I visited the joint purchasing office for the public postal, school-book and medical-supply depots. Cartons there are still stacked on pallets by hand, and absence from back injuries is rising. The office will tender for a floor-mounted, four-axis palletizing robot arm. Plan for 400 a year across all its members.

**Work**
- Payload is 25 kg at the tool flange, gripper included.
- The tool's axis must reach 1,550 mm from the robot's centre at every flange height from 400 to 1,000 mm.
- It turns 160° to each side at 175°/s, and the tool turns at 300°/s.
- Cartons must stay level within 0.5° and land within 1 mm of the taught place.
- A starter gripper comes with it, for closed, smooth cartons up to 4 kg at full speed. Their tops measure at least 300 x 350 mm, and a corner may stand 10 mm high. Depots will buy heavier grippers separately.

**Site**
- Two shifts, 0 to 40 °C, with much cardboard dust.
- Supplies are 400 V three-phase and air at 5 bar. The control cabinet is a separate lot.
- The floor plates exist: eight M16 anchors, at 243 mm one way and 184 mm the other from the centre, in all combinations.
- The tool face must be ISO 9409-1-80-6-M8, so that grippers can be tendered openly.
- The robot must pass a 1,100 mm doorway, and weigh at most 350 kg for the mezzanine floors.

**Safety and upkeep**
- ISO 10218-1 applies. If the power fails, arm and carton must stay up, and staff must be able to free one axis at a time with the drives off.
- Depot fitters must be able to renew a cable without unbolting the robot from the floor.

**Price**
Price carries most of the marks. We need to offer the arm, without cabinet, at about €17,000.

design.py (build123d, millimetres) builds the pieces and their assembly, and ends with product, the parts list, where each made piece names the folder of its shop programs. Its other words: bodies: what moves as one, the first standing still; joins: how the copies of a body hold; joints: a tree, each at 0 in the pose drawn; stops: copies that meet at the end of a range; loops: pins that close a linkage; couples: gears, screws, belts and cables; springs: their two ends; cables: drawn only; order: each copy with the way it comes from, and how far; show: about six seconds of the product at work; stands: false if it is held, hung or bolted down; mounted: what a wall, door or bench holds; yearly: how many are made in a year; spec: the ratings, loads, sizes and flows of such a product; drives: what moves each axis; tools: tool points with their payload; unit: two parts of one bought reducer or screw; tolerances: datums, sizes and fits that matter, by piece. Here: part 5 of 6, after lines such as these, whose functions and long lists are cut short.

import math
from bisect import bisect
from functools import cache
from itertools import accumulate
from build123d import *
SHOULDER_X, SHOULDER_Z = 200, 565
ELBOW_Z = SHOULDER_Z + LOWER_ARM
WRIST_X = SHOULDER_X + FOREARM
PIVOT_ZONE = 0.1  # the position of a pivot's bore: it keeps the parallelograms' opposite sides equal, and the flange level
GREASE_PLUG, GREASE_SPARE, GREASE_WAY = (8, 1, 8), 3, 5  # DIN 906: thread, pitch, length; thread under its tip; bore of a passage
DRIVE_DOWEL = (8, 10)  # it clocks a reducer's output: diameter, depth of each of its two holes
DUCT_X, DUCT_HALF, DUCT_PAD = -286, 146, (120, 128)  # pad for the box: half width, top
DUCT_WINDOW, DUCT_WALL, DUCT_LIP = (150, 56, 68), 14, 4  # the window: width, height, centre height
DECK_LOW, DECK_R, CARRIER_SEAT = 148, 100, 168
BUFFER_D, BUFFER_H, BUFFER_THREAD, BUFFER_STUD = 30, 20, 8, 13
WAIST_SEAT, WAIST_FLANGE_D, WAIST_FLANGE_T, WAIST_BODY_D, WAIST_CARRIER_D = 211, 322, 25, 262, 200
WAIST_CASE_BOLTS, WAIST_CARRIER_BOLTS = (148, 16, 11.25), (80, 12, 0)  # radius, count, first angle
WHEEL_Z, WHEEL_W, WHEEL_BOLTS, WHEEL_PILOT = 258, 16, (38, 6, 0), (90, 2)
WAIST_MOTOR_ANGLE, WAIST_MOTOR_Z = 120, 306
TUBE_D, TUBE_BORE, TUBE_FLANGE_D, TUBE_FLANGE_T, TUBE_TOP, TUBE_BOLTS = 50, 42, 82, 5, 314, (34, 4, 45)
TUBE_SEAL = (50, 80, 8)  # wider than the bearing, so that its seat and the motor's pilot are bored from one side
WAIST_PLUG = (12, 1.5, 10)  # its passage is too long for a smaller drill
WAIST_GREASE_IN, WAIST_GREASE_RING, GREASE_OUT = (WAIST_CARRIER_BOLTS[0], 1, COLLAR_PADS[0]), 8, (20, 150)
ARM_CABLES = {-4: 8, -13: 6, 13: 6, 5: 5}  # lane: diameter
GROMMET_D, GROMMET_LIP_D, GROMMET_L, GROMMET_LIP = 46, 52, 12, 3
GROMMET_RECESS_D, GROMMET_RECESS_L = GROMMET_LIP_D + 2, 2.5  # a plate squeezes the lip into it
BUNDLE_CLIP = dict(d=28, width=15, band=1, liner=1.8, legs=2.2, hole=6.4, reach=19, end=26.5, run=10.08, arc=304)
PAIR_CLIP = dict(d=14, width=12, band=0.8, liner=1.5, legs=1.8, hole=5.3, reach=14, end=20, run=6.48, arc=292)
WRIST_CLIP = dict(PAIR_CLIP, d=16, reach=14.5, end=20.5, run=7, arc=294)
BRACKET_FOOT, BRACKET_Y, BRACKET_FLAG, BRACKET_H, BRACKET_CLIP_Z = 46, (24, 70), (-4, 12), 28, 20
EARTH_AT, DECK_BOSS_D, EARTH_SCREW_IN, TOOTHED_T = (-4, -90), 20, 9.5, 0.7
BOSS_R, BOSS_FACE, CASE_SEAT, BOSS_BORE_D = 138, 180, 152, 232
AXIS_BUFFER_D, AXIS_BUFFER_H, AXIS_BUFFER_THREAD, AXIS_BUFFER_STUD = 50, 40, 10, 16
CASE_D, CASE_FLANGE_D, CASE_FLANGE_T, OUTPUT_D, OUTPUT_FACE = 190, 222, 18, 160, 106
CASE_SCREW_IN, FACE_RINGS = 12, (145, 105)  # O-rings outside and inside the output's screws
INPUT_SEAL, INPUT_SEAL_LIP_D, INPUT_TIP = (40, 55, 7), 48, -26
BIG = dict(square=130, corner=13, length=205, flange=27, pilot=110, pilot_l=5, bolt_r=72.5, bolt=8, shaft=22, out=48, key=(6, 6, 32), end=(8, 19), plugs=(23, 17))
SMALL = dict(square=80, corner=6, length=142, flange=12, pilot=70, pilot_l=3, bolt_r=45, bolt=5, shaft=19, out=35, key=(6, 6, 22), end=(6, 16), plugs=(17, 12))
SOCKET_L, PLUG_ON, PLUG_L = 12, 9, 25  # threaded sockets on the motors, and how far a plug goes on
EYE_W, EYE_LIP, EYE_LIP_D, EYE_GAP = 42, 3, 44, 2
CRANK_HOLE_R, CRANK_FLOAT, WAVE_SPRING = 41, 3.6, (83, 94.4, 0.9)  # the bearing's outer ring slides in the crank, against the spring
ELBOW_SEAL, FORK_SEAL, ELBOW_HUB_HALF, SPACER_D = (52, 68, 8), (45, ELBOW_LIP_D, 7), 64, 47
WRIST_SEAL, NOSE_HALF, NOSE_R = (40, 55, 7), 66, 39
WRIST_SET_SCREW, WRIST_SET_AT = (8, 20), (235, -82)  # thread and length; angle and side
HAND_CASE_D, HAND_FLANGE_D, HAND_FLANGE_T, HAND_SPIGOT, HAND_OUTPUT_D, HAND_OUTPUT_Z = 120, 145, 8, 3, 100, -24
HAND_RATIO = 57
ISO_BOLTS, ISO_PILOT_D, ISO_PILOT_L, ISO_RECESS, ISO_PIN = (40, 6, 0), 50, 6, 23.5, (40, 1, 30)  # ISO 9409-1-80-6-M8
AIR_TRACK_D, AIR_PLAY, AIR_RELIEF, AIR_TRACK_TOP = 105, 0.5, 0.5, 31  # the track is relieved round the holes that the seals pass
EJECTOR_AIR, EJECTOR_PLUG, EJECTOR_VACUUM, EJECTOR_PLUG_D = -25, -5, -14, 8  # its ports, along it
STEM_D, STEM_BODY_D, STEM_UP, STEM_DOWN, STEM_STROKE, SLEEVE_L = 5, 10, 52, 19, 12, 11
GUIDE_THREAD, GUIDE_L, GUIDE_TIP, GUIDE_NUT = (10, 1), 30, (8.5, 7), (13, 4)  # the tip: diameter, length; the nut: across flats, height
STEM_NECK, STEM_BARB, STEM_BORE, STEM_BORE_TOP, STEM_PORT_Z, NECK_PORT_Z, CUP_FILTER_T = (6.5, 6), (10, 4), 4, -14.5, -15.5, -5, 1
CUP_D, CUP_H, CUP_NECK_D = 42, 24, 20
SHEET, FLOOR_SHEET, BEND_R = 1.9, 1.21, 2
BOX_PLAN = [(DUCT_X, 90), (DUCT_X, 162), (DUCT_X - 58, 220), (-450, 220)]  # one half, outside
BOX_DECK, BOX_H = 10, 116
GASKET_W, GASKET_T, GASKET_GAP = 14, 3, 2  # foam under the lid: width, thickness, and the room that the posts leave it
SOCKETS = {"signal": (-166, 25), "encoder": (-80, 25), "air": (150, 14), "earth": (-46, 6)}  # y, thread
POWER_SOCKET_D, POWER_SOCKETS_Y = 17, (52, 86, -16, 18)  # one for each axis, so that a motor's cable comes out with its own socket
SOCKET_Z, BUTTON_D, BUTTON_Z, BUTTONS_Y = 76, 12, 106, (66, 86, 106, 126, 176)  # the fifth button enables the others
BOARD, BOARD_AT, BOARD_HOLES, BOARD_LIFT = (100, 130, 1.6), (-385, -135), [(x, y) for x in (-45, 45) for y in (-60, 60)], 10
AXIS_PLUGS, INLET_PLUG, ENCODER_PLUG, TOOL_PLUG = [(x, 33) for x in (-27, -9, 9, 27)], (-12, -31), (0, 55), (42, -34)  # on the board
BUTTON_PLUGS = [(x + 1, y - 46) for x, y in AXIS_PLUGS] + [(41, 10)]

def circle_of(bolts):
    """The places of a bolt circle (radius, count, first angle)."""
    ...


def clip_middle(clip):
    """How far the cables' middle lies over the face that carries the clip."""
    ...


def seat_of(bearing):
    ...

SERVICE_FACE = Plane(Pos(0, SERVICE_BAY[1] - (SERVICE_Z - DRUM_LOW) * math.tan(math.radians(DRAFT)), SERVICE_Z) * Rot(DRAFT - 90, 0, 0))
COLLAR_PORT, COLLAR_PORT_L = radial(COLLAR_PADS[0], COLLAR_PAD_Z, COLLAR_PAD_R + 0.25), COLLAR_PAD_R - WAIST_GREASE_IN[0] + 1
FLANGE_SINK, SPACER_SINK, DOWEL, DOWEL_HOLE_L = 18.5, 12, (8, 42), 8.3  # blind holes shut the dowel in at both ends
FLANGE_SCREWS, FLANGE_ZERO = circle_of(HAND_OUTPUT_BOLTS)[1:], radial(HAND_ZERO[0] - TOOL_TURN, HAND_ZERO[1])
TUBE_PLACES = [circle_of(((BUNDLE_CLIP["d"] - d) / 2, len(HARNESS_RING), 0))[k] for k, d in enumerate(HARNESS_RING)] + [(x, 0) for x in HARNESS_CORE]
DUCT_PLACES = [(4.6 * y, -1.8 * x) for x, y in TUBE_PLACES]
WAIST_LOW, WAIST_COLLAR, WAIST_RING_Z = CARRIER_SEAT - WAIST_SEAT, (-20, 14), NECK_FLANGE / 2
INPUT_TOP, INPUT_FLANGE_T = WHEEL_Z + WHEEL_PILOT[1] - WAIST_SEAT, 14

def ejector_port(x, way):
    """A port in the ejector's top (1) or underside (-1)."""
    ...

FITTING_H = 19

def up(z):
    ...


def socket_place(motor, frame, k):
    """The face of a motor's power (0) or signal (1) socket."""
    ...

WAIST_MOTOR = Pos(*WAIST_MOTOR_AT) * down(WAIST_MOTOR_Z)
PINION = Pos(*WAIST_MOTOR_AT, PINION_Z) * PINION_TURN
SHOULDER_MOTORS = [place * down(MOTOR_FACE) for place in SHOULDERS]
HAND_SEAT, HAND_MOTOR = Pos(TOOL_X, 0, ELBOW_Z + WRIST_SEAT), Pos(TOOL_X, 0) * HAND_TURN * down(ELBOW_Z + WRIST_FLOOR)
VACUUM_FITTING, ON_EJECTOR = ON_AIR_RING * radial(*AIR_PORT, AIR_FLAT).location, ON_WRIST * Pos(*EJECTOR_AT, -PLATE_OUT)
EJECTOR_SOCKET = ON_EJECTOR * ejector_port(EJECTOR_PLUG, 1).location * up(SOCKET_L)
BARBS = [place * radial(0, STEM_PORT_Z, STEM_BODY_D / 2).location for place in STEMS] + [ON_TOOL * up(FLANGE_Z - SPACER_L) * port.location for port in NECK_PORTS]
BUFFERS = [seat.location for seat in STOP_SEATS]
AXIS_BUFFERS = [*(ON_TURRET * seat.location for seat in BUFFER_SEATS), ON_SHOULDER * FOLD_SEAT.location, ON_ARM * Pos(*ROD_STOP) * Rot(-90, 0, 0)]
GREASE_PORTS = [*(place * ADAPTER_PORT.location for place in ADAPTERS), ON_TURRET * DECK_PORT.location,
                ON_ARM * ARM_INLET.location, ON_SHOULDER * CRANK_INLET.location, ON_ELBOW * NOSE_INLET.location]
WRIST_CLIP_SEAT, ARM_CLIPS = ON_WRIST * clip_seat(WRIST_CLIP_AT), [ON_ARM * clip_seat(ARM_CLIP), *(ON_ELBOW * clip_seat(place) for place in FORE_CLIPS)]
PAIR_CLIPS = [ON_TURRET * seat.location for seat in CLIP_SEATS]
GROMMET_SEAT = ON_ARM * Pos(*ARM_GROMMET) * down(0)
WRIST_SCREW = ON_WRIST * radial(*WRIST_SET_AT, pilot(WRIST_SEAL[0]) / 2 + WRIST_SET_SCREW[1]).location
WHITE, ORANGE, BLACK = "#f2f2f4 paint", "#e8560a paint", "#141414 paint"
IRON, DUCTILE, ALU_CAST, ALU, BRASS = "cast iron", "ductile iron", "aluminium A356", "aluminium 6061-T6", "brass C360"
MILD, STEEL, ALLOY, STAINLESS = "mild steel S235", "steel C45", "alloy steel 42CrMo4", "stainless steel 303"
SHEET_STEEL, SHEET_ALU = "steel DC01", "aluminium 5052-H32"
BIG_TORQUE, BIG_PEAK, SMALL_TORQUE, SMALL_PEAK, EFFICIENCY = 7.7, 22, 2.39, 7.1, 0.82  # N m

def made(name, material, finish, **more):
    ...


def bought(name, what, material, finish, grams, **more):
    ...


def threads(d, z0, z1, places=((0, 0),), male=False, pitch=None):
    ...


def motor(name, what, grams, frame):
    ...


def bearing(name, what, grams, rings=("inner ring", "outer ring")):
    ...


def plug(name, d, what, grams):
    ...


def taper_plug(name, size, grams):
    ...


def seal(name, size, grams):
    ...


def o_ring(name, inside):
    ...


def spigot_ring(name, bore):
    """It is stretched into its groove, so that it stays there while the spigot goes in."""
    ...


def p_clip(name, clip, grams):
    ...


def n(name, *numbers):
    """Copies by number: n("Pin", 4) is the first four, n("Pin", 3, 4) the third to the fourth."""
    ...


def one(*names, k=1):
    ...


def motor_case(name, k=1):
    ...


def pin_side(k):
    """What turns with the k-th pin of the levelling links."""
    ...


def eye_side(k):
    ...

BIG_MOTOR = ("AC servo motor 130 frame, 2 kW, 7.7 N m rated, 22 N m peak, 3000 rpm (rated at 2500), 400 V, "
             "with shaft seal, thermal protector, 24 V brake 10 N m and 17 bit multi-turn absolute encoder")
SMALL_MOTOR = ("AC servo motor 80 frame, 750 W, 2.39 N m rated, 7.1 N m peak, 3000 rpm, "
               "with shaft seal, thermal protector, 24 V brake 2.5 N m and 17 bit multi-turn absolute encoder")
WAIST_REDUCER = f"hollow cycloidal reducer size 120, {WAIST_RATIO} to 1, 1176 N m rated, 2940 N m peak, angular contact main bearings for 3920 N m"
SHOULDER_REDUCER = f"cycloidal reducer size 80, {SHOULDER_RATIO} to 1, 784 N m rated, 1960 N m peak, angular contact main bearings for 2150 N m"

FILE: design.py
HAND_REDUCER = (f"cycloidal reducer size 20, sealed and greased for life, {HAND_RATIO} to 1, 167 N m rated, 412 N m peak, "
                "angular contact main bearings for 880 N m")
# Without current its supply valve is open and its blow-off valve shut, so it holds on. If the air fails, the check valve only slows the loss of vacuum,
# and the vacuum switch stops the robot.
VACUUM_UNIT = ("compact vacuum ejector 24 V 3 W, 5 bar, -85 kPa, 35 l/min, with silencer, normally open supply valve, normally closed blow-off valve, "
               "check valve and vacuum switch, push-in ports for 6 mm tube")
LOCKED = ("Shaft screw", "Pin screw", "Tail set screw", "Pinion screw", "Bundle clip screw", "Stop pin screw", "Input gear screw", "Wrist gear screw",
          "Wrist set screw")
SHAFT_SCREW, PIN_SCREW, TAIL_LOCK, PINION_LOCK, BUNDLE_SCREW, STOP_SCREW, INPUT_SCREW, HAND_GEAR_SCREW, WRIST_LOCK = (f"{name}, thread lock" for name in LOCKED)
BONDED_SEAL = "bonded seal M8, 8.7 x 14 x 1, nitrile, 400 bar"
ROTARY_SEAL = f"double-acting rotary seal for a {AIR_TRACK_D} mm shaft, carbon-filled PTFE with a nitrile energiser, for swivels, 2 m/s"
# The reducers' screws are of class 12.9: at 48 kN each, the nine of a shoulder's output carry 4100 N m by friction, twice its peak.
SCREWS = {"Cover screw": "ISO7380 M5x10", "Box floor screw": "ISO7380 M5x10", "Box lid screw": "ISO7380 M5x10", "Box wall screw": "ISO4762 M5x12",
          "Earth screw": "ISO4762 M6x16", "Earth nut": "ISO4032 M6", "Board post screw": "ISO7380 M3x6", "Board screw": "ISO7380 M3x6",
          "Waist carrier screw": "ISO4762 M10x40", "Waist case screw": "ISO4762 M10x45", "Wheel screw": "ISO4762 M5x25", "Tube screw": "ISO4762 M5x16",
          PINION_LOCK: "ISO4762 M8x20", STOP_SCREW: "ISO4762 M10x35", "Waist motor screw": "ISO4762 M8x40", "Shoulder case screw": "ISO4762 M8x30",
          "Shoulder output screw": "ISO4762 M10x80", INPUT_SCREW: "ISO4762 M8x90", PIN_SCREW: "ISO10642 M10x80", TAIL_LOCK: "ISO4026 M8x20",
          SHAFT_SCREW: "ISO10642 M10x30", "Wrist case screw": "ISO4762 M5x25", HAND_GEAR_SCREW: "ISO4762 M6x20", "Flange screw": "ISO4762 M8x20",
          "Tool screw": "ISO4762 M8x30", "Plate screw": "ISO10642 M5x16", "Ejector screw": "ISO4762 M4x30", "Service cover screw": "ISO7380 M5x10",
          "Stem lock nut": "ISO7040 M5", "Turret earth screw": "ISO7380 M5x10", "Bracket screw": "ISO7380 M5x10", "Pair clip screw": "ISO4762 M5x10",
          "Wrist clip screw": "ISO4762 M5x10", "Arm clip screw": "ISO4762 M5x10", "Grommet screw": "ISO4762 M5x12",
          BUNDLE_SCREW: "ISO7380 M6x10", "Bundle clip nut": "ISO4032 M6", WRIST_LOCK: "ISO4026 M{}x{}".format(*WRIST_SET_SCREW)}
BLACK_SCREWS = {"Adapter screw": "ISO4762 M6x14", "Shoulder motor screw": "ISO4762 M8x40", "Wrist motor screw": "ISO4762 M5x20"}

pieces = {
    **made("Base", IRON, WHITE), **made("Turret", DUCTILE, WHITE),
    # the foundry solution treats and ages these three to T6 before they are bored
    **made("Lower arm", ALU_CAST, WHITE), **made("Forearm", ALU_CAST, WHITE), **made("Wrist bracket", ALU_CAST, WHITE),
    **made("Crank", DUCTILE, ORANGE), **made("Drive rod", DUCTILE, ORANGE), **made("Rear link", DUCTILE, WHITE), **made("Front link", DUCTILE, ORANGE),
    **made("Rocker", DUCTILE, ORANGE),
    **made("Floor cover", SHEET_ALU, BLACK), **made("Service cover", SHEET_ALU, WHITE), **made("Grommet plate", SHEET_STEEL, WHITE),
    **made("Box wall", SHEET_STEEL, WHITE), **made("Box floor", SHEET_STEEL, WHITE),
    **made("Box lid", SHEET_STEEL, WHITE), **made("Brake board", "FR4", "green plastic"),
    **made("Harness bracket", SHEET_STEEL, "zinc steel"), **made("Cable tube", STEEL, "blackened steel"), **made("Motor adapter", ALU_CAST, BLACK),
    # Hobbed from bar that is quenched and tempered to 300 HB, so that no quench distorts the teeth; their flanks see 380 MPa, and 650 at the peak
    **made("Waist wheel", ALLOY, "bright steel"), **made("Waist pinion", ALLOY, "bright steel"),
    # In a crash at full speed and reach, 840 J, the pin bends some 15 degrees at 30 to 45 kN, and is then renewed.
    **made("Stop pin", MILD, "grey steel"),
    **{name: piece for each in ("Link pin", "Crank pin", "Tail pin", "Elbow shaft", "Wrist bush") for name, piece in made(each, ALLOY, "bright steel").items()},
    **made("Wrist shaft", ALLOY, WHITE),
    **{name: piece for each in ("Pin washer", "Shaft washer", "Rod eye ring", "Near tail spacer", "Pinion washer", "Elbow spacer", "Wrist spacer",
                                "Rocker inner spacer", "Rocker outer spacer") for name, piece in made(each, STEEL, "blackened steel").items()},
    "Orange link cap": {"folder": "link_cap", "material": ALU, "finish": ORANGE}, "White link cap": {"folder": "link_cap", "material": ALU, "finish": WHITE},
    **made("Elbow cap", ALU, ORANGE),
    **made("Tool flange", STEEL, "chrome"), **made("Tool spacer", ALU, WHITE), **made("Vacuum plate", ALU, "#8a8072 anodised aluminium"),
    **made("Air ring", ALU, WHITE), **made("Cup stem", STAINLESS, "stainless steel"), **made("Stem guide", BRASS, "nickel"),
    **made("Stem spring", "spring steel", "bright steel"),
    **motor("Waist motor", BIG_MOTOR, (1900, 3700, 1900, 1300, 150), BIG),
    **motor("Shoulder motor", BIG_MOTOR, (1900, 3700, 1900, 1300, 150), BIG),
    **motor("Wrist motor", SMALL_MOTOR, (650, 720, 600, 400, 60), SMALL),
    **plug("Motor power plug", BIG["plugs"][0], "4 pins, 630 V, 28 A", 45), **plug("Motor signal plug", BIG["plugs"][1], "12 pins, 60 V, 3 A", 25),
    **plug("Wrist power plug", SMALL["plugs"][0], "4 pins, 630 V, 14 A", 25), **plug("Wrist signal plug", SMALL["plugs"][1], "12 pins, 30 V, 1.5 A", 12),
    **plug("Ejector plug", EJECTOR_PLUG_D, "6 pins, 30 V, 1.5 A", 8),
    **bought("Duct grommet", "split multi-cable grommet and cord grip for a {} x {} window, eleven cables".format(*DUCT_WINDOW), "rubber EPDM", "black rubber",
             150),
    **bought("Arm grommet", f"split multi-cable grommet and cord grip for a {GROMMET_D} mm hole, four cables", "rubber EPDM", "black rubber", 32),
    **bought("Tube bush", f"edge grommet for a {TUBE_BORE} mm bore", "rubber EPDM", "black rubber", 6),
    **bought("Lid gasket", f"self-adhesive closed-cell foam tape {GASKET_W} x {GASKET_T}, EPDM", "foam EPDM", "black foam", 8),
    **p_clip("Bundle clip", BUNDLE_CLIP, (15.9, 3.8)), **p_clip("Pair clip", PAIR_CLIP, (6.3, 1.5)), **p_clip("Wrist clip", WRIST_CLIP, (6.8, 1.7)),
    **p_clip("Arm clip", WRIST_CLIP, (6.8, 1.7)),
    **bought("Wave spring", "wave spring washer for bearing 6012, {1} x {0} x {2}, 200 N".format(*WAVE_SPRING), "spring steel", "bright steel", 11),
    **bought("Box lock washer", "toothed lock washer DIN 6798 A 5.3", "spring steel", "zinc steel", 0.3),
    **bought("Earth lock washer", "toothed lock washer DIN 6798 A 6.4", "spring steel", "zinc steel", 0.4),
    **bought("Turret earth lock washer", "toothed lock washer DIN 6798 A 5.3", "spring steel", "zinc steel", 0.3),
    **bought("Waist reducer case", WAIST_REDUCER, "alloy steel", "bright steel", 10500),
    **bought("Waist reducer carrier", WAIST_REDUCER, "alloy steel", "grey steel", 13500,
             threads=threads(10, WAIST_LOW, WAIST_LOW + 24, circle_of(WAIST_CARRIER_BOLTS))),
    **bought("Waist reducer centre gear", WAIST_REDUCER, "alloy steel", "bright steel", 950,
             threads=threads(5, INPUT_TOP, INPUT_TOP - INPUT_FLANGE_T + 1, circle_of(WHEEL_BOLTS))),
    **bought("Shoulder reducer case", SHOULDER_REDUCER, "alloy steel", "grey steel", 3700),
    **bought("Shoulder reducer output", SHOULDER_REDUCER, "alloy steel", "bright steel", 8700),
    **bought("Shoulder reducer input gear", SHOULDER_REDUCER, "alloy steel", "bright steel", 700),
    **bought("Wrist reducer case", HAND_REDUCER, "alloy steel", WHITE, 850),
    **bought("Wrist reducer input gear", HAND_REDUCER, "alloy steel", "bright steel", 160),
    **bought("Wrist reducer output", HAND_REDUCER, "alloy steel", "bright steel", 2400, threads=threads(8, HAND_OUTPUT_Z, HAND_OUTPUT_Z + 16, FLANGE_SCREWS)),
    **bought("Motor key", "parallel key DIN 6885 A 6 x 6 x 32", STEEL, "bright steel", 9),
    **bought("Wrist motor key", "parallel key DIN 6885 A 6 x 6 x 22", STEEL, "bright steel", 6),
    **bearing("Link bearing", "BEARING 6205", (45, 85)), **bearing("Rocker bearing", "deep groove ball bearing 6008-2RS, 40 x 68 x 15", (70, 120)),
    **bearing("Rod foot bearing", "sealed spherical roller bearing BS2-2205-2RS, 25 x 52 x 23, 44 kN static", (95, 135)),
    **bearing("Rod head bearing", "sealed double row cylindrical roller bearing SL04 5005-PP, 25 x 47 x 30, 65 kN static", (95, 145)),
    **bearing("Crank bearing", "deep groove ball bearing 6012-2RS, 60 x 95 x 18", (160, 260)),
    **bearing("Wheel bearing", "deep groove ball bearing 6812, 60 x 78 x 10", (45, 60)),
    **bearing("Elbow bearing", "taper roller bearing 32008, 40 x 68 x 19", (185, 90), ("cone", "cup")),
    **bearing("Wrist bearing", "taper roller bearing 32006, 30 x 55 x 17", (114, 56), ("cone", "cup")),
    **seal("Tube seal", TUBE_SEAL, 22), **seal("Input seal", INPUT_SEAL, 14), **seal("Elbow seal", ELBOW_SEAL, 20), **seal("Fork seal", FORK_SEAL, 15),
    **seal("Wrist seal", WRIST_SEAL, 14),
    **spigot_ring("Tube O ring", TUBE_D), **spigot_ring("Waist case O ring", WAIST_BODY_D), **spigot_ring("Adapter O ring", BOSS_BORE_D),
    **spigot_ring("Shoulder case O ring", CASE_D), **o_ring("Waist motor O ring", BIG["pilot"]), **o_ring("Grease O ring", WAIST_GREASE_RING),
    **o_ring("Outer face O ring", FACE_RINGS[0]), **o_ring("Inner face O ring", FACE_RINGS[1]), **o_ring("Tool O ring", ISO_PILOT_D),
    **bought("Rotary seal ring", ROTARY_SEAL, "PTFE", "dark grey plastic", 1.4, flexible=True),
    **bought("Rotary seal energiser", ROTARY_SEAL, "rubber NBR", "black rubber", 1.1),
    **bought("Felt wiper", f"felt wiper ring for a {AIR_TRACK_D} mm shaft, oiled", "felt", "grey felt", 0.7),
    **bought("Bonded seal ring", BONDED_SEAL, "zinc steel", "zinc steel", 0.51), **bought("Bonded seal lip", BONDED_SEAL, "rubber NBR", "black rubber", 0.04),
    **taper_plug("Grease plug", GREASE_PLUG, 2.5), **taper_plug("Waist grease plug", WAIST_PLUG, 7),
    # the shim fits the wrist's shaft to the width of its bracket
    **bought("Large shim", "shim ring 40 x 50 x 1, steel, DIN 988", "steel", "bright steel", 5.5),
    **bought("Stop buffer", f"polyurethane stop buffer {BUFFER_D} x {BUFFER_H}, 90 Shore A, one stud M{BUFFER_THREAD}", "polyurethane rubber", "dark grey rubber", 32,
             threads=threads(BUFFER_THREAD, 0, -BUFFER_STUD, male=True)),
    **bought("Axis buffer", f"polyurethane stop buffer {AXIS_BUFFER_D} x {AXIS_BUFFER_H}, 90 Shore A, one stud M{AXIS_BUFFER_THREAD}", "polyurethane rubber",
             "dark grey rubber", 130, threads=threads(AXIS_BUFFER_THREAD, 0, -AXIS_BUFFER_STUD, male=True)),
    **bought("Box post", f"round spacer post 10 x {BOX_H}, M5 at both ends", "aluminium", "aluminium", 23,
             threads=threads(5, 0, 12) + threads(5, BOX_H, BOX_H - 12)),
    # the four inserts are set to different codings, so that no two plugs can be swapped
    **bought("Power socket", "circular power connector M17, rear mounting, 4 pins, 630 V, 20 A, keyed", "zinc", "nickel", 32,
             threads=threads(POWER_SOCKET_D, -SHEET, 16, male=True, pitch=1)),
    **bought("Power socket nut", "panel nut M17x1", "brass", "nickel", 4, threads=threads(POWER_SOCKET_D, 0, 4, pitch=1)),
    **bought("Signal socket", "circular signal connector M25, 16 pins, 60 V, 5 A, keyed", "zinc", "nickel", 70,
             threads=threads(25, 0, -14, male=True, pitch=1.5)),
    **bought("Encoder socket", "circular signal connector M25, screened, 24 pins, 60 V, 3 A, keyed", "zinc", "nickel", 70,
             threads=threads(25, 0, -14, male=True, pitch=1.5)),
    **bought("Signal socket nut", "panel nut M25x1.5", "brass", "nickel", 12, threads=threads(25, 0, 5, pitch=1.5)),
    **bought("Air inlet", "bulkhead push-in union for 6 mm tube, M14x1", "brass", "nickel", 25, threads=threads(14, 0, -14, male=True, pitch=1)),
    **bought("Air inlet nut", "panel nut M14x1", "brass", "nickel", 4, threads=threads(14, 0, 4, pitch=1)),
    **bought("Release button", "panel push button 12 mm, momentary, flush, 2 A", "stainless steel 304", "stainless steel", 6,
             threads=threads(BUTTON_D, 0, -12, male=True, pitch=0.75)),
    **bought("Release button nut", "panel nut M12x0.75", "brass", "nickel", 1.1, threads=threads(BUTTON_D, 0, 3, pitch=0.75)),
    **bought("Vacuum fitting", "push-in pneumatic fitting M5, 6 mm tube, straight, 10 bar", "brass", "nickel", 11, threads=threads(5, 0, -4, male=True)),
    **bought("Vacuum ejector", VACUUM_UNIT, "aluminium", "aluminium", 110,
             threads=[{"male": True, "d": EJECTOR_PLUG_D, "pitch": 1,
                       **{end: list(ejector_port(EJECTOR_PLUG, 1).offset(out).origin) for end, out in (("from", SOCKET_L), ("to", 1))}}]),
    **bought("Suction cup", f"vacuum suction cup {CUP_D} mm, flat, nitrile, push-on", "rubber NBR", "black rubber", 9),
    **bought("Hose barb", "hose barb M3 with sealing coat, for 4 mm tube", "brass", "nickel", 0.5, threads=threads(3, 0, -3, male=True)),
    **bought("Tool dowel", "diamond locating pin {} x {}, hardened and ground, press shank, relieved at both ends".format(*DOWEL), "tool steel O1",
             "ground steel", 14),
    **bought("Drive dowel", f"diamond locating pin {DRIVE_DOWEL[0]} x {2 * DRIVE_DOWEL[1] - 1}, hardened and ground, press shank", "tool steel O1", "ground steel", 6),
    **bought("Stem sleeve", f"spacer sleeve 10.2 x 12 x {SLEEVE_L}", "steel", "zinc steel", 2.7),
    **bought("Stem nut", "panel nut M10x1", "brass", "nickel", 2.3, threads=threads(GUIDE_THREAD[0], 0, GUIDE_NUT[1], pitch=GUIDE_THREAD[1])),
    **bought("Cup filter", f"rimmed gauze filter disc {STEM_BARB[0]} x {CUP_FILTER_T}, 100 um", "stainless steel 304", "stainless steel", 0.4),
    **{name: {"bought": what, "finish": "blackened steel"} for name, what in BLACK_SCREWS.items()},
    **{name: {"bought": what} for name, what in SCREWS.items()},
    **bought("Board post", f"hexagon standoff M3 x {BOARD_LIFT}, tapped through", "brass", "brass", 2, threads=threads(3, 0, BOARD_LIFT)),
}

OUTPUT_SIDE = ("Shoulder reducer output", "Outer face O ring", "Inner face O ring")
INPUT_SIDE = ("Shoulder motor rotor", "Shoulder reducer input gear", "Bonded seal ring", "Bonded seal lip", INPUT_SCREW)
CLIP_PARTS = ("Arm clip band", "Arm clip liner", "Arm clip screw")
ROD_FILLING = one("Rod foot bearing outer ring", "Orange link cap", "Rod head bearing outer ring", "Rod eye ring")
CUPS = (1, 2, 3, 4)
bodies = {
    "base": ["Base-1"],
    "turret": one("Turret", "Waist reducer case", "Wheel bearing outer ring", "Tube seal", "Stop pin", STOP_SCREW) + n("Waist case screw", 16)
    + motor_case("Waist motor") + n("Waist motor screw", 4)
    + [copy for k in (1, 2) for copy in one("Shoulder reducer case", "Shoulder case O ring", "Motor adapter", "Adapter O ring", "Input seal", k=k)]
    + motor_case("Shoulder motor") + motor_case("Shoulder motor", 2)
    + n("Shoulder case screw", 32) + n("Grease plug", 3) + n("Adapter screw", 16) + n("Shoulder motor screw", 8) + pin_side(1) + n("Axis buffer", 4)
    + one("Waist case O ring", "Waist motor O ring", "Harness bracket", "Bundle clip band", "Bundle clip liner", BUNDLE_SCREW, "Bundle clip nut")
    + n("Bracket screw", 2) + n("Pair clip band", 3) + n("Pair clip liner", 3) + n("Pair clip screw", 3)
    + n("Motor power plug", 3) + n("Motor signal plug", 3) + one("Turret earth screw", "Turret earth lock washer"),
    "centre gear": one("Waist reducer centre gear", "Waist wheel", "Wheel bearing inner ring") + n("Wheel screw", 6),
    "rotor 1": one("Waist motor rotor", "Motor key", "Waist pinion", "Pinion washer", PINION_LOCK),
    "rotor 2": one(*INPUT_SIDE) + ["Motor key-2"],
    "rotor 3": one(*INPUT_SIDE, k=2) + ["Motor key-3"],
    "lower arm": one("Lower arm", *OUTPUT_SIDE, "Crank bearing inner ring", "Elbow seal", "Elbow cap", "Arm grommet") + n("Shoulder output screw", 9)
    + n("Elbow bearing cup", 2) + n("Fork seal", 2) + ["Axis buffer-6", "Drive dowel-2", "Grease plug-4", "Grommet plate-1"] + n("Grommet screw", 2) + one(*CLIP_PARTS),
    "crank": one("Crank", "Crank bearing outer ring", "Wave spring", "Crank pin", "Rod foot bearing inner ring") + one(*OUTPUT_SIDE, k=2)
    + n("Shoulder output screw", 10, 18) + one("Pin washer", PIN_SCREW, "Axis buffer", "Grease plug", k=5) + ["Drive dowel-3"],
    "drive rod": one("Drive rod") + ROD_FILLING,
    "forearm": one("Forearm", "Elbow shaft", "Tail pin", "Near tail spacer", TAIL_LOCK, "Rocker inner spacer", "Rod head bearing inner ring")
    + [copy for name in CLIP_PARTS for copy in n(name, 2, 4)] + ["Grease plug-6"]
    + [copy for name in ("Elbow spacer", "Elbow bearing cone", "Rocker bearing inner ring", "Shaft washer", SHAFT_SCREW, "Wrist bearing cup", "Wrist seal")
       for copy in n(name, 2)],
    "rear link": one("Rear link") + n("White link cap", 2) + eye_side(1) + eye_side(2),
    "rocker": one("Rocker", "Rocker outer spacer") + n("Rocker bearing outer ring", 2) + ["Elbow cap-2"] + pin_side(2) + pin_side(3),
    "front link": one("Front link") + n("Orange link cap", 2, 3) + eye_side(3) + eye_side(4),
    "wrist": one("Wrist bracket", "Wrist shaft", "Wrist spacer", "Large shim", "Wrist bush", WRIST_LOCK, "Wrist reducer case") + one("Shaft washer", SHAFT_SCREW, k=3)
    + n("Wrist bearing cone", 2) + n("Wrist case screw", 12) + motor_case("Wrist motor") + n("Wrist motor screw", 4) + pin_side(4)
    + one("Wrist power plug", "Wrist signal plug", "Wrist clip band", "Wrist clip liner", "Wrist clip screw")
    + one("Air ring", "Vacuum fitting", "Vacuum ejector", "Ejector plug", "Felt wiper") + n("Ejector screw", 2) + n("Rotary seal ring", 2)
    + n("Rotary seal energiser", 2),
    "rotor 4": one("Wrist motor rotor", "Wrist motor key", "Wrist reducer input gear", HAND_GEAR_SCREW),
    "tool": one("Wrist reducer output", "Tool flange", "Tool O ring", "Tool dowel", "Tool spacer", "Vacuum plate")
    + n("Flange screw", 5) + n("Tool screw", 6) + n("Plate screw", 6) + n("Hose barb", 5, 8)
    + [copy for name in ("Stem guide", "Stem spring", "Stem sleeve", "Stem nut") for copy in n(name, 4)],
    **{f"cup {k}": one("Cup stem", "Stem lock nut", "Cup filter", "Suction cup", "Hose barb", k=k) for k in CUPS},
}

EYES = ["Rear link-1", "Rear link-1", "Front link-1", "Front link-1"]
EYE_CAPS = ["White link cap-1", "White link cap-2", "Orange link cap-2", "Orange link cap-3", "Orange link cap-1"]
pressed = [(copy, eye) for k, (eye, cap) in enumerate(zip(EYES, EYE_CAPS), 1) for copy in eye_side(k) + [cap]]
pressed += [(copy, holder) for holder, copies in {
    "Turret-1": one("Tube seal"), "Waist wheel-1": one("Wheel bearing inner ring"), "Motor adapter-1": ["Input seal-1"], "Motor adapter-2": ["Input seal-2"],
    "Shoulder reducer output-1": ["Drive dowel-2"], "Shoulder reducer output-2": ["Drive dowel-3"],
    "Lower arm-1": one("Crank bearing inner ring", "Elbow seal", "Elbow cap", "Arm grommet") + n("Elbow bearing cup", 2) + n("Fork seal", 2),
    "Forearm-1": n("Wrist bearing cup", 2) + n("Wrist seal", 2) + one("Near tail spacer"), "Drive rod-1": ROD_FILLING,
    "Rocker-1": n("Rocker bearing outer ring", 2) + ["Elbow cap-2"], "Tool flange-1": one("Tool dowel"),
    "Cable tube-1": n("Tube bush", 2), "Waist reducer carrier-1": one("Drive dowel"),
}.items() for copy in copies]

X, Y, Z = [1, 0, 0], [0, 1, 0], [0, 0, 1]
BACK, NEAR, BELOW = [-1, 0, 0], [0, -1, 0], [0, 0, -1]


def at(point, out=0):
    """A point of the side view, so far toward the near side."""
    return [point[0], -out, point[1]]


def hinge(name, on, moves, where, axis, **more):
    return {"name": name, "type": "hinge", "on": on, "moves": moves, "at": where, "axis": axis, **more}


def drive(joint, name, k, ratio, torque, peak, limit, speed):
    return {"joint": joint, "by": [f"{name} stator-{k}", f"{name} rotor-{k}"], "rated": round(torque * ratio * EFFICIENCY),
            "peak": min(round(peak * ratio * EFFICIENCY), limit), "speed": speed, "brake": True}


# ---------------------------------------------------------------- order of assembly
def put(copies, way=None, travel=0):
    copies = [copies] if isinstance(copies, str) else copies
    return {"put": copies, "from": list(way), "travel": travel} if way else {"put": copies}


def group(name, steps, way, travel):
    return [{"group": name, "steps": steps}, put("@" + name, way, travel)]


def rings(name, k, way, travel, parts=("inner ring", "outer ring")):
    return put([f"{name} {part}-{k}" for part in parts], way, travel)


def fill_eye(k, way):
    return [rings("Link bearing", number, way, 50) for number in (2 * k - 1, 2 * k)]


def close_eye(k, way):
    return [put(f"Pin washer-{k}", way, 20), put(f"{PIN_SCREW}-{k}", way, 85), put(EYE_CAPS[k - 1], way, 20)]


def motor_unit(name, k=1):
    return motor_case(name, k) + [f"{name} rotor-{k}"]


def grease_plug(k):
    return put(f"Grease plug-{k}", GREASE_PORTS[k - 1].z_axis.direction, 15)


def buffers(name, places, *numbers):
    return [put(f"{name}-{k}", places[k - 1].z_axis.direction, 18) for k in numbers]


def compensator(k):
    stem = [put(f"Cup stem-{k}"), *barbs(k, k), *group(f"cup {k}", [put(f"Suction cup-{k}"), put(f"Cup filter-{k}", Z, 15)], BELOW, 20), put(f"Stem spring-{k}", Z, 50)]
    return [put(f"Stem guide-{k}", Z, 10), put(f"Stem sleeve-{k}", Z, 30), put(f"Stem nut-{k}", Z, 20), *group(f"stem {k}", stem, BELOW, 60),
            put(f"Stem lock nut-{k}", Z, 30)]


def shoulder_drive(k, out):
    inward = [-v for v in out]
    reducer_steps = [put(one("Shoulder reducer case", "Shoulder reducer output", k=k)), put(f"Drive dowel-{k + 1}", inward, 15),
                     put(one("Shoulder case O ring", *OUTPUT_SIDE[1:], k=k), inward, 45)]
    adapter_steps = [put(f"Motor adapter-{k}"), put(f"Input seal-{k}", out, 20), put(f"Adapter O ring-{k}", inward, 15), grease_plug(k)]
    motor_steps = [put(motor_unit("Shoulder motor", k)), put(f"Motor key-{k + 1}", X, 15), put(f"Shoulder reducer input gear-{k}", inward, 50),
                   rings("Bonded seal", k, inward, 10, ("ring", "lip")), put(f"{INPUT_SCREW}-{k}", inward, 95)]
    return [*group(f"shoulder reducer {k}", reducer_steps, out, 100), put(n("Shoulder case screw", 16 * k - 15, 16 * k), out, 60),
            put(n("Shoulder output screw", 9 * k - 8, 9 * k), out, 110), *group(f"motor adapter {k}", adapter_steps, out, 20),
            put(n("Adapter screw", 8 * k - 7, 8 * k), out, 25), *group(f"shoulder motor {k}", motor_steps, out, 140),
            put(n("Shoulder motor screw", 4 * k - 3, 4 * k), out, 225)]


def barbs(first, last):
    return [put(f"Hose barb-{k}", BARBS[k - 1].z_axis.direction, 8) for k in range(first, last + 1)]


PINION_WAY = tuple(PINION.x_axis.direction)
order = [
    put("Base-1"), *buffers("Stop buffer", BUFFERS, 1, 2), put("Grease O ring-1", Z, 20), put("Waist grease plug-1", COLLAR_PORT.z_dir, 15),

    *group("waist", [
        put("Turret-1"), *buffers("Axis buffer", AXIS_BUFFERS, 1, 2, 3, 4),
        *group("waist reducer", [put(one("Waist reducer case", "Waist reducer carrier", "Waist reducer centre gear")), put("Waist case O ring-1", Z, 45),
                                 put("Drive dowel-1", BELOW, 15),
                                 put("Waist wheel-1", Z, 40), put(n("Wheel screw", 6), Z, 35), rings("Wheel bearing", 1, Z, 20)], BELOW, 100),
        put(n("Waist case screw", 16), BELOW, 55), put("Stop pin-1", BELOW, 60), put(one(STOP_SCREW), Z, 45), grease_plug(3)], Z, 60),
    put(n("Waist carrier screw", 12), BELOW, 50), *group("cable tube", [put("Cable tube-1"), put("Tube O ring-1", Z, 145)], BELOW, 180),
    put(n("Tube screw", 4), BELOW, 25), put("Tube seal-1", Z, 25),
    put("Tube bush-1", BELOW, 15), put("Tube bush-2", Z, 15), put("Waist motor O ring-1", Z, 10),
    *group("waist motor", [put(motor_unit("Waist motor")), put("Motor key-1", PINION_WAY, 15), put("Waist pinion-1", BELOW, 55),
                           put("Pinion washer-1", BELOW, 10), put(one(PINION_LOCK), BELOW, 25)], Z, 80),
    put(n("Waist motor screw", 4), Z, 225), put("Turret earth lock washer-1", Z, 10), put("Turret earth screw-1", Z, 15),
    *group("arm and crank", [
        put("Lower arm-1"), *buffers("Axis buffer", AXIS_BUFFERS, 6), grease_plug(4), rings("Crank bearing", 1, NEAR, 30), put("Wave spring-1", NEAR, 20),
        *group("crank", [put("Crank-1"), *buffers("Axis buffer", AXIS_BUFFERS, 5), grease_plug(5), put("Crank pin-1", Y, 25)], NEAR, 40)], Z, 360),
    *shoulder_drive(1, Y), *shoulder_drive(2, NEAR),
    *group("drive rod", [put("Drive rod-1"), rings("Rod foot bearing", 1, Y, 50), rings("Rod head bearing", 1, Y, 50), put("Rod eye ring-1", Y, 20)], Y, 45),
    *close_eye(5, Y),
    put("Forearm-1", Z, 130), put("Near tail spacer-1", NEAR, 45), put("Tail pin-1", Y, 125), put(one(TAIL_LOCK), Z, 55),
    # each seal's lip centres its spacer until the shaft comes
    put("Fork seal-1", NEAR, 75), put("Fork seal-2", Y, 45), put("Elbow spacer-1", NEAR, 80), put("Elbow spacer-2", Y, 55),
    rings("Elbow bearing", 1, NEAR, 70, ("cup", "cone")), rings("Elbow bearing", 2, Y, 45, ("cup", "cone")), put("Elbow shaft-1", NEAR, 245),
    put("Shaft washer-1", Y, 20), put(one(SHAFT_SCREW), Y, 40), put("Elbow cap-1", Y, 20), put("Elbow seal-1", NEAR, 85),
    rings("Wrist bearing", 1, NEAR, 40, ("cup", "cone")), put("Wrist spacer-1", Y, 115),
    rings("Wrist bearing", 2, Y, 40, ("cup", "cone")), put("Wrist seal-1", NEAR, 20), put("Wrist seal-2", Y, 20), grease_plug(6),
    *group("wrist", [
        put("Wrist bracket-1"), put(one("Wrist reducer case", "Wrist reducer output"), BELOW, 40),
        *group("air ring", [put("Air ring-1"), *(rings("Rotary seal", k, BELOW, 25, ("energiser", "ring")) for k in (2, 1)), put("Felt wiper-1", BELOW, 10)], BELOW, 25),
        put(n("Wrist case screw", 12), BELOW, 55), put("Vacuum fitting-1", VACUUM_FITTING.z_axis.direction, 30),
        *group("wrist motor", [put(motor_unit("Wrist motor")), put("Wrist motor key-1", NEAR, 12), put("Wrist reducer input gear-1", BELOW, 40),
                               put(one(HAND_GEAR_SCREW), BELOW, 25)], Z, 55), put(n("Wrist motor screw", 4), Z, 155),
        put("Tool flange-1", BELOW, 35),
        put("Tool dowel-1", BELOW, 40), put(n("Flange screw", 5), BELOW, 45), put("Link pin-4", NEAR, 20),
        put("Vacuum ejector-1", Y, 10), put(n("Ejector screw", 2), Y, 35)], X, 130),
    put("Wrist shaft-1", NEAR, 200), *group("wrist bush", [put("Wrist bush-1"), put("Large shim-1", NEAR, 45)], Y, 55), put("Shaft washer-3", Y, 15),
    put(one(SHAFT_SCREW, k=3), Y, 35), put(one(WRIST_LOCK), WRIST_SCREW.z_axis.direction, 30),
    *group("rocker", [
        put("Rocker-1"), rings("Rocker bearing", 1, NEAR, 80), put("Rocker outer spacer-1", NEAR, 65), put("Rocker inner spacer-1", NEAR, 65),
        rings("Rocker bearing", 2, NEAR, 35), put("Link pin-2", NEAR, 20), put("Link pin-3", Y, 20),
        *group("front link", [put("Front link-1"), *fill_eye(3, Y), *fill_eye(4, NEAR)], Y, 45), *close_eye(3, Y)], NEAR, 120),
    put("Shaft washer-2", NEAR, 20), put(one(SHAFT_SCREW, k=2), NEAR, 40), put("Elbow cap-2", NEAR, 20), *close_eye(4, NEAR), put("Link pin-1", NEAR, 20),
    *group("rear link", [put("Rear link-1"), *fill_eye(1, NEAR), *fill_eye(2, NEAR)], NEAR, 45), *close_eye(1, NEAR), *close_eye(2, NEAR),
    *group("tool spacer", [put("Tool spacer-1"), put("Tool O ring-1", Z, 10)], BELOW, 20), put(n("Tool screw", 6), BELOW, 55),
    *group("vacuum plate", [put("Vacuum plate-1"), *(step for k in CUPS for step in compensator(k))], BELOW, 30),
    put(n("Plate screw", 6), BELOW, 25), *barbs(5, 8),
    # each line of the harness is pulled in from its motor toward the box; then its split grommets and its clips go round it
    put(n("Motor power plug", 3) + n("Motor signal plug", 3), BACK, 12), put(one("Wrist power plug", "Wrist signal plug"), Y, 12), put("Ejector plug-1", Z, 12),
    rings("Wrist clip", 1, Y, 10, ("band", "liner")), put("Wrist clip screw-1", Y, 15),
    *[step for k in range(len(ARM_CLIPS), 0, -1) for step in (rings("Arm clip", k, Y, 10, ("band", "liner")), put(f"Arm clip screw-{k}", Y, 15))],
    put("Arm grommet-1", Y, 20), put("Grommet plate-1", Y, 10), put(n("Grommet screw", 2), Y, 15),
    *[step for k, place in enumerate(PAIR_CLIPS, 1) for step in (rings("Pair clip", k, place.z_axis.direction, 10, ("band", "liner")),
                                                                 put(f"Pair clip screw-{k}", place.z_axis.direction, 15))],
    # the nut's flat lies against the clip's loop, which keeps it from turning
    *group("bundle clip", [put("Harness bracket-1"), rings("Bundle clip", 1, X, 12, ("band", "liner")), put("Bundle clip nut-1", NEAR, 15),
                           put(one(BUNDLE_SCREW), BACK, 12)], Z, 60),
    put(n("Bracket screw", 2), Z, 15), put("Duct grommet-1", BACK, 25),
    *group("box", [
        put("Box wall-1"), put("Box floor-1", BELOW, 10), put(n("Box post", 4) + n("Board post", 4), Z, 120),
        put(n("Box lock washer", 4), BELOW, 10), put(n("Box floor screw", 4) + n("Board post screw", 4), BELOW, 15), put("Brake board-1", Z, 110),
        put(n("Board screw", 4), Z, 12),
        put(one("Encoder socket", "Signal socket", "Air inlet", "Earth screw") + n("Release button", 5), BACK, 25), put("Earth lock washer-1", X, 25),
        put(one("Air inlet nut", "Earth nut") + n("Signal socket nut", 2) + n("Release button nut", 5), X, 25), put("Earth nut-2", X, 15),
        {"put": n("Power socket", 4), "path": [[45, 0, 0], [0, 0, 70]]}, put(n("Power socket nut", 4), BACK, 25)], BACK, 20),
    put(n("Box lock washer", 5, 8), BACK, 10), put(n("Box wall screw", 4), BACK, 20),
    *group("lid", [put("Box lid-1"), put("Lid gasket-1", BELOW, 10)], Z, 10), put(n("Box lock washer", 9, 12), Z, 10), put(n("Box lid screw", 4), Z, 15),
    put("Floor cover-1", BELOW, 20), put(n("Cover screw", 4), BELOW, 15),
    put("Service cover-1", SERVICE_FACE.z_dir, 10), put(n("Service cover screw", 4), SERVICE_FACE.z_dir, 15),
]


# ---------------------------------------------------------------- cables
def cable(d, finish, *stretches, start, end):
    """stretches: (body, point, point, ...). The cable leaves along start and arrives along end; a run along X, Y or Z, or through a clip, stays straight."""
    points = [(name, Vector(p)) for name, *run in stretches for p in run]
    runs = [b[1] - a[1] for a, b in zip(points, points[1:])]
    straight = lambda run: max(map(abs, run.normalized())) > 0.99999 or run.length < BUNDLE_CLIP["width"]
    ways = [Vector(start), *(after if straight(after) else before if straight(before) else before.normalized() + after.normalized()
                             for before, after in zip(runs, runs[1:])), Vector(end)]
    return {"d": d, "finish": finish, "through": [[name, [round(v, 1) for v in p], [round(v, 3) for v in way.normalized()]] for (name, p),
            way in zip(points, ways)]}


BUNDLE_TOP = WAIST_MOTOR_Z + BRACKET_CLIP_Z + BUNDLE_CLIP["width"] / 2


# The bundle lies free in the base in one turn of a spiral, which winds and unwinds with the waist. From the duct's grommet to the turret's clip
# it is 1.3 m long, so that 160 degrees twist it by 125 degrees a metre. Its middle, and how wide it is spread:
BASE_LOOP = [(-196, 30, 58, 1.8), (-118, 108, 42, 1), (0, 146, 34, 1), (103, 103, 32, 1), (144, 0, 32, 1), (98, -98, 32, 1), (0, -134, 34, 1), (-84, -104, 38, 1),
             (-104, -44, 46, 1), (-64, -4, 58, 1)]


def riser(place):
    """From the grommet in the duct round the base, and up through the cable tube to the clip on the turret."""
    (x, y), (lane, rise) = TUBE_PLACES[place], DUCT_PLACES[place]
    level = DUCT_WINDOW[2] + rise
    path = [Vector(DUCT_X, 0), *(Vector(*p[:2]) for p in BASE_LOOP), Vector(-20, 0)]
    loop = [tuple(here + Vector(Z).cross(after - before).normalized() * (y * spread) + Vector(0, 0, z - x))
            for before, here, after, (_, _, z, spread) in zip(path, path[1:], path[2:], BASE_LOOP)]
    return [("base", (DUCT_X - DUCT_LIP, lane, level), (DUCT_X + DUCT_WALL + DUCT_LIP, lane, level), *loop, (0.7 * x - 17, y, 86 - 0.7 * x), (x, y, DECK_LOW - 10),
             (x, y, TUBE_TOP - 40)),
            ("turret", (x, y, BUNDLE_TOP))]


def from_power_socket(axis):
    return "base", (BOX_REAR, POWER_SOCKETS_Y[axis - 1], SOCKET_Z)


def on_board(plug):
    return BOARD_AT[0] + plug[0], BOARD_AT[1] + plug[1], BOARD_TOP + 8


def from_board(k, lane, level):
    x, y, z = on_board(AXIS_PLUGS[k])
    return "base", (x, y, z), (x + 6, y + 14, z + 0.7 * (level - z) + 5), (x + 26, (y + lane) / 2 + 20, level)


def socket_of(place, frame, k):
    """Where the cable enters a motor's power (0) or signal (1) plug."""
    return tuple((socket_place(place, frame, k) * up(PLUG_L - PLUG_ON)).position)


def through_clip(number, k, way):
    """Both ends of the power (0) or signal (1) cable's way through a clip; way: the side of the clip's middle on which the power cable lies."""
    across, half = way * (3, -4)[k] - PAIR_CLIP["reach"], PAIR_CLIP["width"] / 2
    ends = [tuple((PAIR_CLIPS[number] * Pos(across, y, clip_middle(PAIR_CLIP))).position) for y in (-half, half)]
    return sorted(ends, key=lambda p: p[2] - p[0])


def shoulder_run(way, k):
    """way: 1 to the far motor, -1 to the near one."""
    x, y, z = socket_of(SHOULDER_MOTORS[way < 0], BIG, k)
    low, high = through_clip(1 + (way < 0), k, 1)
    if way > 0:
        lead = [(12 - 6 * k, 26 - 2 * k, 368 + 12 * k), (34 - 12 * k, 66, 388 + 14 * k), (49 - 5 * k, 124 - 3 * k, 404 + 8 * k)]
    else:
        lead = [(12 - 10 * k, -31 - 2 * k, 363 - 4 * k), (32 - 9 * k, -70 - 3 * k, 361 - 8 * k), (36 - 10 * k, -112 - 2 * k, 360 - 4 * k), (32 - 8 * k, -142 + 2 * k, 398)]
    lane = low[0] - 8 - 6 * k
    return "turret", *lead, low, high, (lane + 2, way * (abs(low[1]) + 12), 500 + 8 * k), (lane, way * 200, 540 + 12 * k), (min(lane + 4, x - 72 - 10 * k),
            y - way * 50, z - 12), (x - 30, y, z), (x, y, z)


def waist_run(k):
    """It keeps low on the deck, under the drive rod's foot."""
    x, y, z = socket_of(WAIST_MOTOR, BIG, k)
    low, high = through_clip(0, k, -1)
    return ("turret", (-19, 4 - 7 * k, 354), (-44, low[1], 360), (-72, low[1], 343), (-95, low[1], 323), low, high, (-176 - 6 * k, 16 - 7 * k, 320),
            (-208 - 10 * k, 58 - 4 * k, z - 34 - 28 * k), (x - 36, y - 5, z - 4), (x, y, z))


# From the elbow: a free loop of 310 mm between two clips, outside the far cap, where no link comes near it. It bends in one plane,
# to a radius of 50 mm at the least, and keeps 20 mm of slack at full reach.
ELBOW_LOOP = [(-20, -47), (10, 23), (78, 57)]
WRIST_LANES = dict(zip(ARM_CABLES, [(0, 4), (-4.6, -2), (4.6, -2), (0, -5.4)]))  # in each clip: toward its screw, and off its seat


def from_wrist(x, y, z):
    return WRIST_X + x, y, ELBOW_Z + z


def arm_run(lane, *last):
    """Through the shoulder's axis and up inside the lower arm; then along the far side, across the ends of the elbow's and the wrist's pivots."""
    grommet = [tuple((GROMMET_SEAT * Pos(0, lane, z)).position) for z in (-GROMMET_L - GROMMET_RECESS_L, SHEET)]
    across, off = WRIST_LANES[lane]
    lower, first, second, third, wrist = ([tuple((seat * Pos(across - WRIST_CLIP["reach"], y, clip_middle(WRIST_CLIP) + off)).position) for y in (7, -7)]
                                          for seat in ARM_CLIPS + [WRIST_CLIP_SEAT])
    (x, y, z), plane = grommet[1], lower[0][1]
    loop = [(SHOULDER_X + ahead + across * math.cos(turn), plane, ELBOW_Z + high - across * math.sin(turn)) for (ahead, high), turn in zip(ELBOW_LOOP, (0.1, 0.8, 1.4))]
    return [("turret", (28, 0.8 * lane + 4, 386), (105, lane + 22, 456)),
            ("lower arm", (SHOULDER_X - 8, lane + 24, SHOULDER_Z - 10), (SHOULDER_X, lane + 20, 700), (SHOULDER_X - 7 + 0.7 * lane, 0.7 * lane + 18, 830), (x, 26, z - 80),
             *grommet, ((x + lower[0][0]) / 2, plane + 14, z + 46), *lower, loop[0]),
            ("forearm", *loop[1:], *first, *second, *third, from_wrist(-96, 108 + off, 3 - across)),
            ("wrist", from_wrist(0, 128 + off, -9 - across), *wrist, *last)]


def tube_end(place, z):
    return tuple((place * up(z)).position)


def tube(d, finish, first, last):
    """A tube between two ports, each a body, a place and a height over it."""
    return cable(d, finish, *((name, tube_end(*port)) for name, *port in (first, last)), start=first[1].z_axis.direction, end=-last[1].z_axis.direction)


def inlet_lead(name, plug):
    return cable(8, SIGNAL, ("base", (BOX_REAR, SOCKETS[name][0], SOCKET_Z), on_board(plug)), start=X, end=BELOW)


def button_lead(k):
    """The buttons stand in the order of their plugs, so that their leads don't cross."""
    x, y, z = on_board(BUTTON_PLUGS[k])
    return "base", (x, y, z), (x + 1, y + 4, 84), (x + 4, y + 40, 114), (x + 4, BUTTONS_Y[k] - 40, 114), (x - 2, BUTTONS_Y[k] - 8,
            BUTTON_Z + 2), (BOX_PLAN[3][0] + 23, BUTTONS_Y[k], BUTTON_Z)


POWER, SIGNAL, AIR, EARTH = "black rubber", "dark grey rubber", "blue plastic", "#9acd32 rubber"
POWER_LANE, SIGNAL_LANE, AIR_LANE, TOOL_LANE = ARM_CABLES
HAND_POWER, HAND_SIGNAL = socket_of(HAND_MOTOR, SMALL, 0), socket_of(HAND_MOTOR, SMALL, 1)
AIR_IN, VACUUM_OUT = (ON_EJECTOR * ejector_port(x, way).location for x, way in ((EJECTOR_AIR, 1), (EJECTOR_VACUUM, -1)))
BOX_REAR, BOARD_TOP = BOX_PLAN[3][0] + 14, BOX_DECK + BOARD_LIFT + BOARD[2]
EARTH_STUD = (BOX_REAR + 2, SOCKETS["earth"][0], SOCKET_Z)

# Rails, all from the control cabinet, which is left out:
#   motor power: four servo drives, 400 V, 6 A rated and 18 A peak (axes 1 to 3), 2.5 A and 8 A (axis 4)
#     -> one power socket for each axis -> one screened 4 x 1 mm2 cable to each motor
#   brakes: each drive's brake output, 24 V 0.7 A, -> signal socket -> J1 -> J2 to J5 -> signal cable -> brake, and back by a pin of its own;
#     a 33 V suppressor across each coil lets it close at once
#   release by hand: 24 V -> signal socket -> J1 -> 4 A fuse -> enable button on J11 -> each axis's button on J7 to J10 -> brake.
#     Both contacts lie in series, and the controller reads the line between them on J1, so that it finds one that sticks.
#     J11 is a JST VH, J7 to J10 are JST XH: no release button's lead fits the live plug
#   encoders: from each drive a supply pair of 5 V 0.15 A, its sense line, an RS-485 pair and a screen -> encoder socket -> J12 -> J2 to J5
#     -> signal cable. Their 0 V is apart from the 24 V return; 7 m of 0.25 mm2 lose 0.15 V.
#     3.6 V from the board's cell, behind a diode and a resistor, keeps the turns counted
#   ejector: 24 V behind a 0.5 A fuse, the controller's two outputs (vacuum off, blow off; 0.06 A each) and its input from the vacuum switch
#     -> J1 -> J6 -> tool cable -> ejector plug
#   earth: power sockets -> earth screw -> turret, and a core of each motor cable; toothed washers bond the box's lid and the base
#   The stop buttons are on the cabinet and pendant: they take away motor power and the brake outputs, so that all brakes close.
# Air: inlet -> tube through axes 1 to 3 -> ejector -> silencer. Vacuum: ejector -> tube -> air ring -> flange -> spacer -> four tubes -> stems -> cups.
cables = [
    cable(8, POWER, from_power_socket(1), *riser(4), waist_run(0), start=X, end=X),
    cable(8, POWER, from_power_socket(2), *riser(2), shoulder_run(1, 0), start=X, end=X),
    cable(8, POWER, from_power_socket(3), *riser(7), shoulder_run(-1, 0), start=X, end=X),
    cable(8, POWER, from_power_socket(4), *riser(0), *arm_run(POWER_LANE, from_wrist(126, 126, -26), from_wrist(164, 102, -39), HAND_POWER), start=X, end=NEAR),
    cable(6, SIGNAL, from_board(0, -16, 104), *riser(5), waist_run(1), start=Z, end=X),
    cable(6, SIGNAL, from_board(1, 40, 92), *riser(3), shoulder_run(1, 1), start=Z, end=X),
    cable(6, SIGNAL, from_board(2, -26, 65), *riser(6), shoulder_run(-1, 1), start=Z, end=X),
    cable(6, SIGNAL, from_board(3, -30, 55), *riser(8), *arm_run(SIGNAL_LANE, from_wrist(126, 118, -4), from_wrist(164, 96, -4), HAND_SIGNAL), start=Z, end=NEAR),
    cable(5, SIGNAL, ("base", on_board(TOOL_PLUG), (-340, -158, 62), (-332, -110, 76), (-330, -40, 66)), *riser(10),
          *arm_run(TOOL_LANE, from_wrist(108, 108, -15), tube_end(EJECTOR_SOCKET, PLUG_L - PLUG_ON)), start=Z, end=BELOW),
    inlet_lead("signal", INLET_PLUG), inlet_lead("encoder", ENCODER_PLUG),
    *[cable(3, SIGNAL, button_lead(k), start=Z, end=BACK) for k in range(len(BUTTONS_Y))],
    cable(3, EARTH, ("base", (BOX_REAR, POWER_SOCKETS_Y[2] - 6, SOCKET_Z), (BOX_REAR + 14, EARTH_STUD[1] + 12, SOCKET_Z), EARTH_STUD), start=X, end=BACK),
    cable(3, EARTH, ("base", EARTH_STUD, (BOX_REAR + 30, -40, 86), (-350, -12, 86)), *riser(9),
          ("turret", (-6, -12, 360), (-10, -36, 356), (-5, -72, 340), (*EARTH_AT, WAIST_MOTOR_Z + 3.5)), start=X, end=BELOW),
    cable(6, AIR, ("base", (BOX_REAR, SOCKETS["air"][0], SOCKET_Z), (BOX_REAR + 56, 122, 68), (-346, 56, 54)), *riser(1),
          *arm_run(AIR_LANE, from_wrist(99, 110, -34), tube_end(AIR_IN, 0), tube_end(AIR_IN, -10)), start=X, end=BELOW),
    tube(6, AIR, ("wrist", VACUUM_OUT, 0), ("wrist", VACUUM_FITTING, FITTING_H)),
    *[tube(4, "clear", ("tool", BARBS[k + 3], 4), (f"cup {k}", BARBS[k - 1], 4)) for k in CUPS],
]


def toleranced(datums, *features):
    return {"general": "ISO 2768-mK", "datums": [list(point) for point in datums], "features": list(features)}


def fit(point, size, position, **more):
    return {"at": list(point), "size": size, "position": position, **more}


def in_line(x, d, z, face, size, *others):
    """Two seats of one pivot, so far to each side; the far one and its face are the datums."""
    return toleranced([(x, d / 2 + 3, face), (x, d / 2, -z)], fit((x, d / 2, z), size, 0.03), *others)


def pivot_bore(x, y, z, d, size="H7"):
    """A corner of a parallelogram."""
    return fit((x, y + d / 2, z), size, PIVOT_ZONE)


def rod_centres(length, eyes):
    """The first eye's face and seat are the datums of the second's."""
    (way, (first, *_)), (_, (second, *_)) = eyes
    return toleranced([(0, first[1] / 2 + 3, way * EYE_W / 2), (0, seat_of(first) / 2, 0)], pivot_bore(length, 0, 0, seat_of(second), "JS7"))
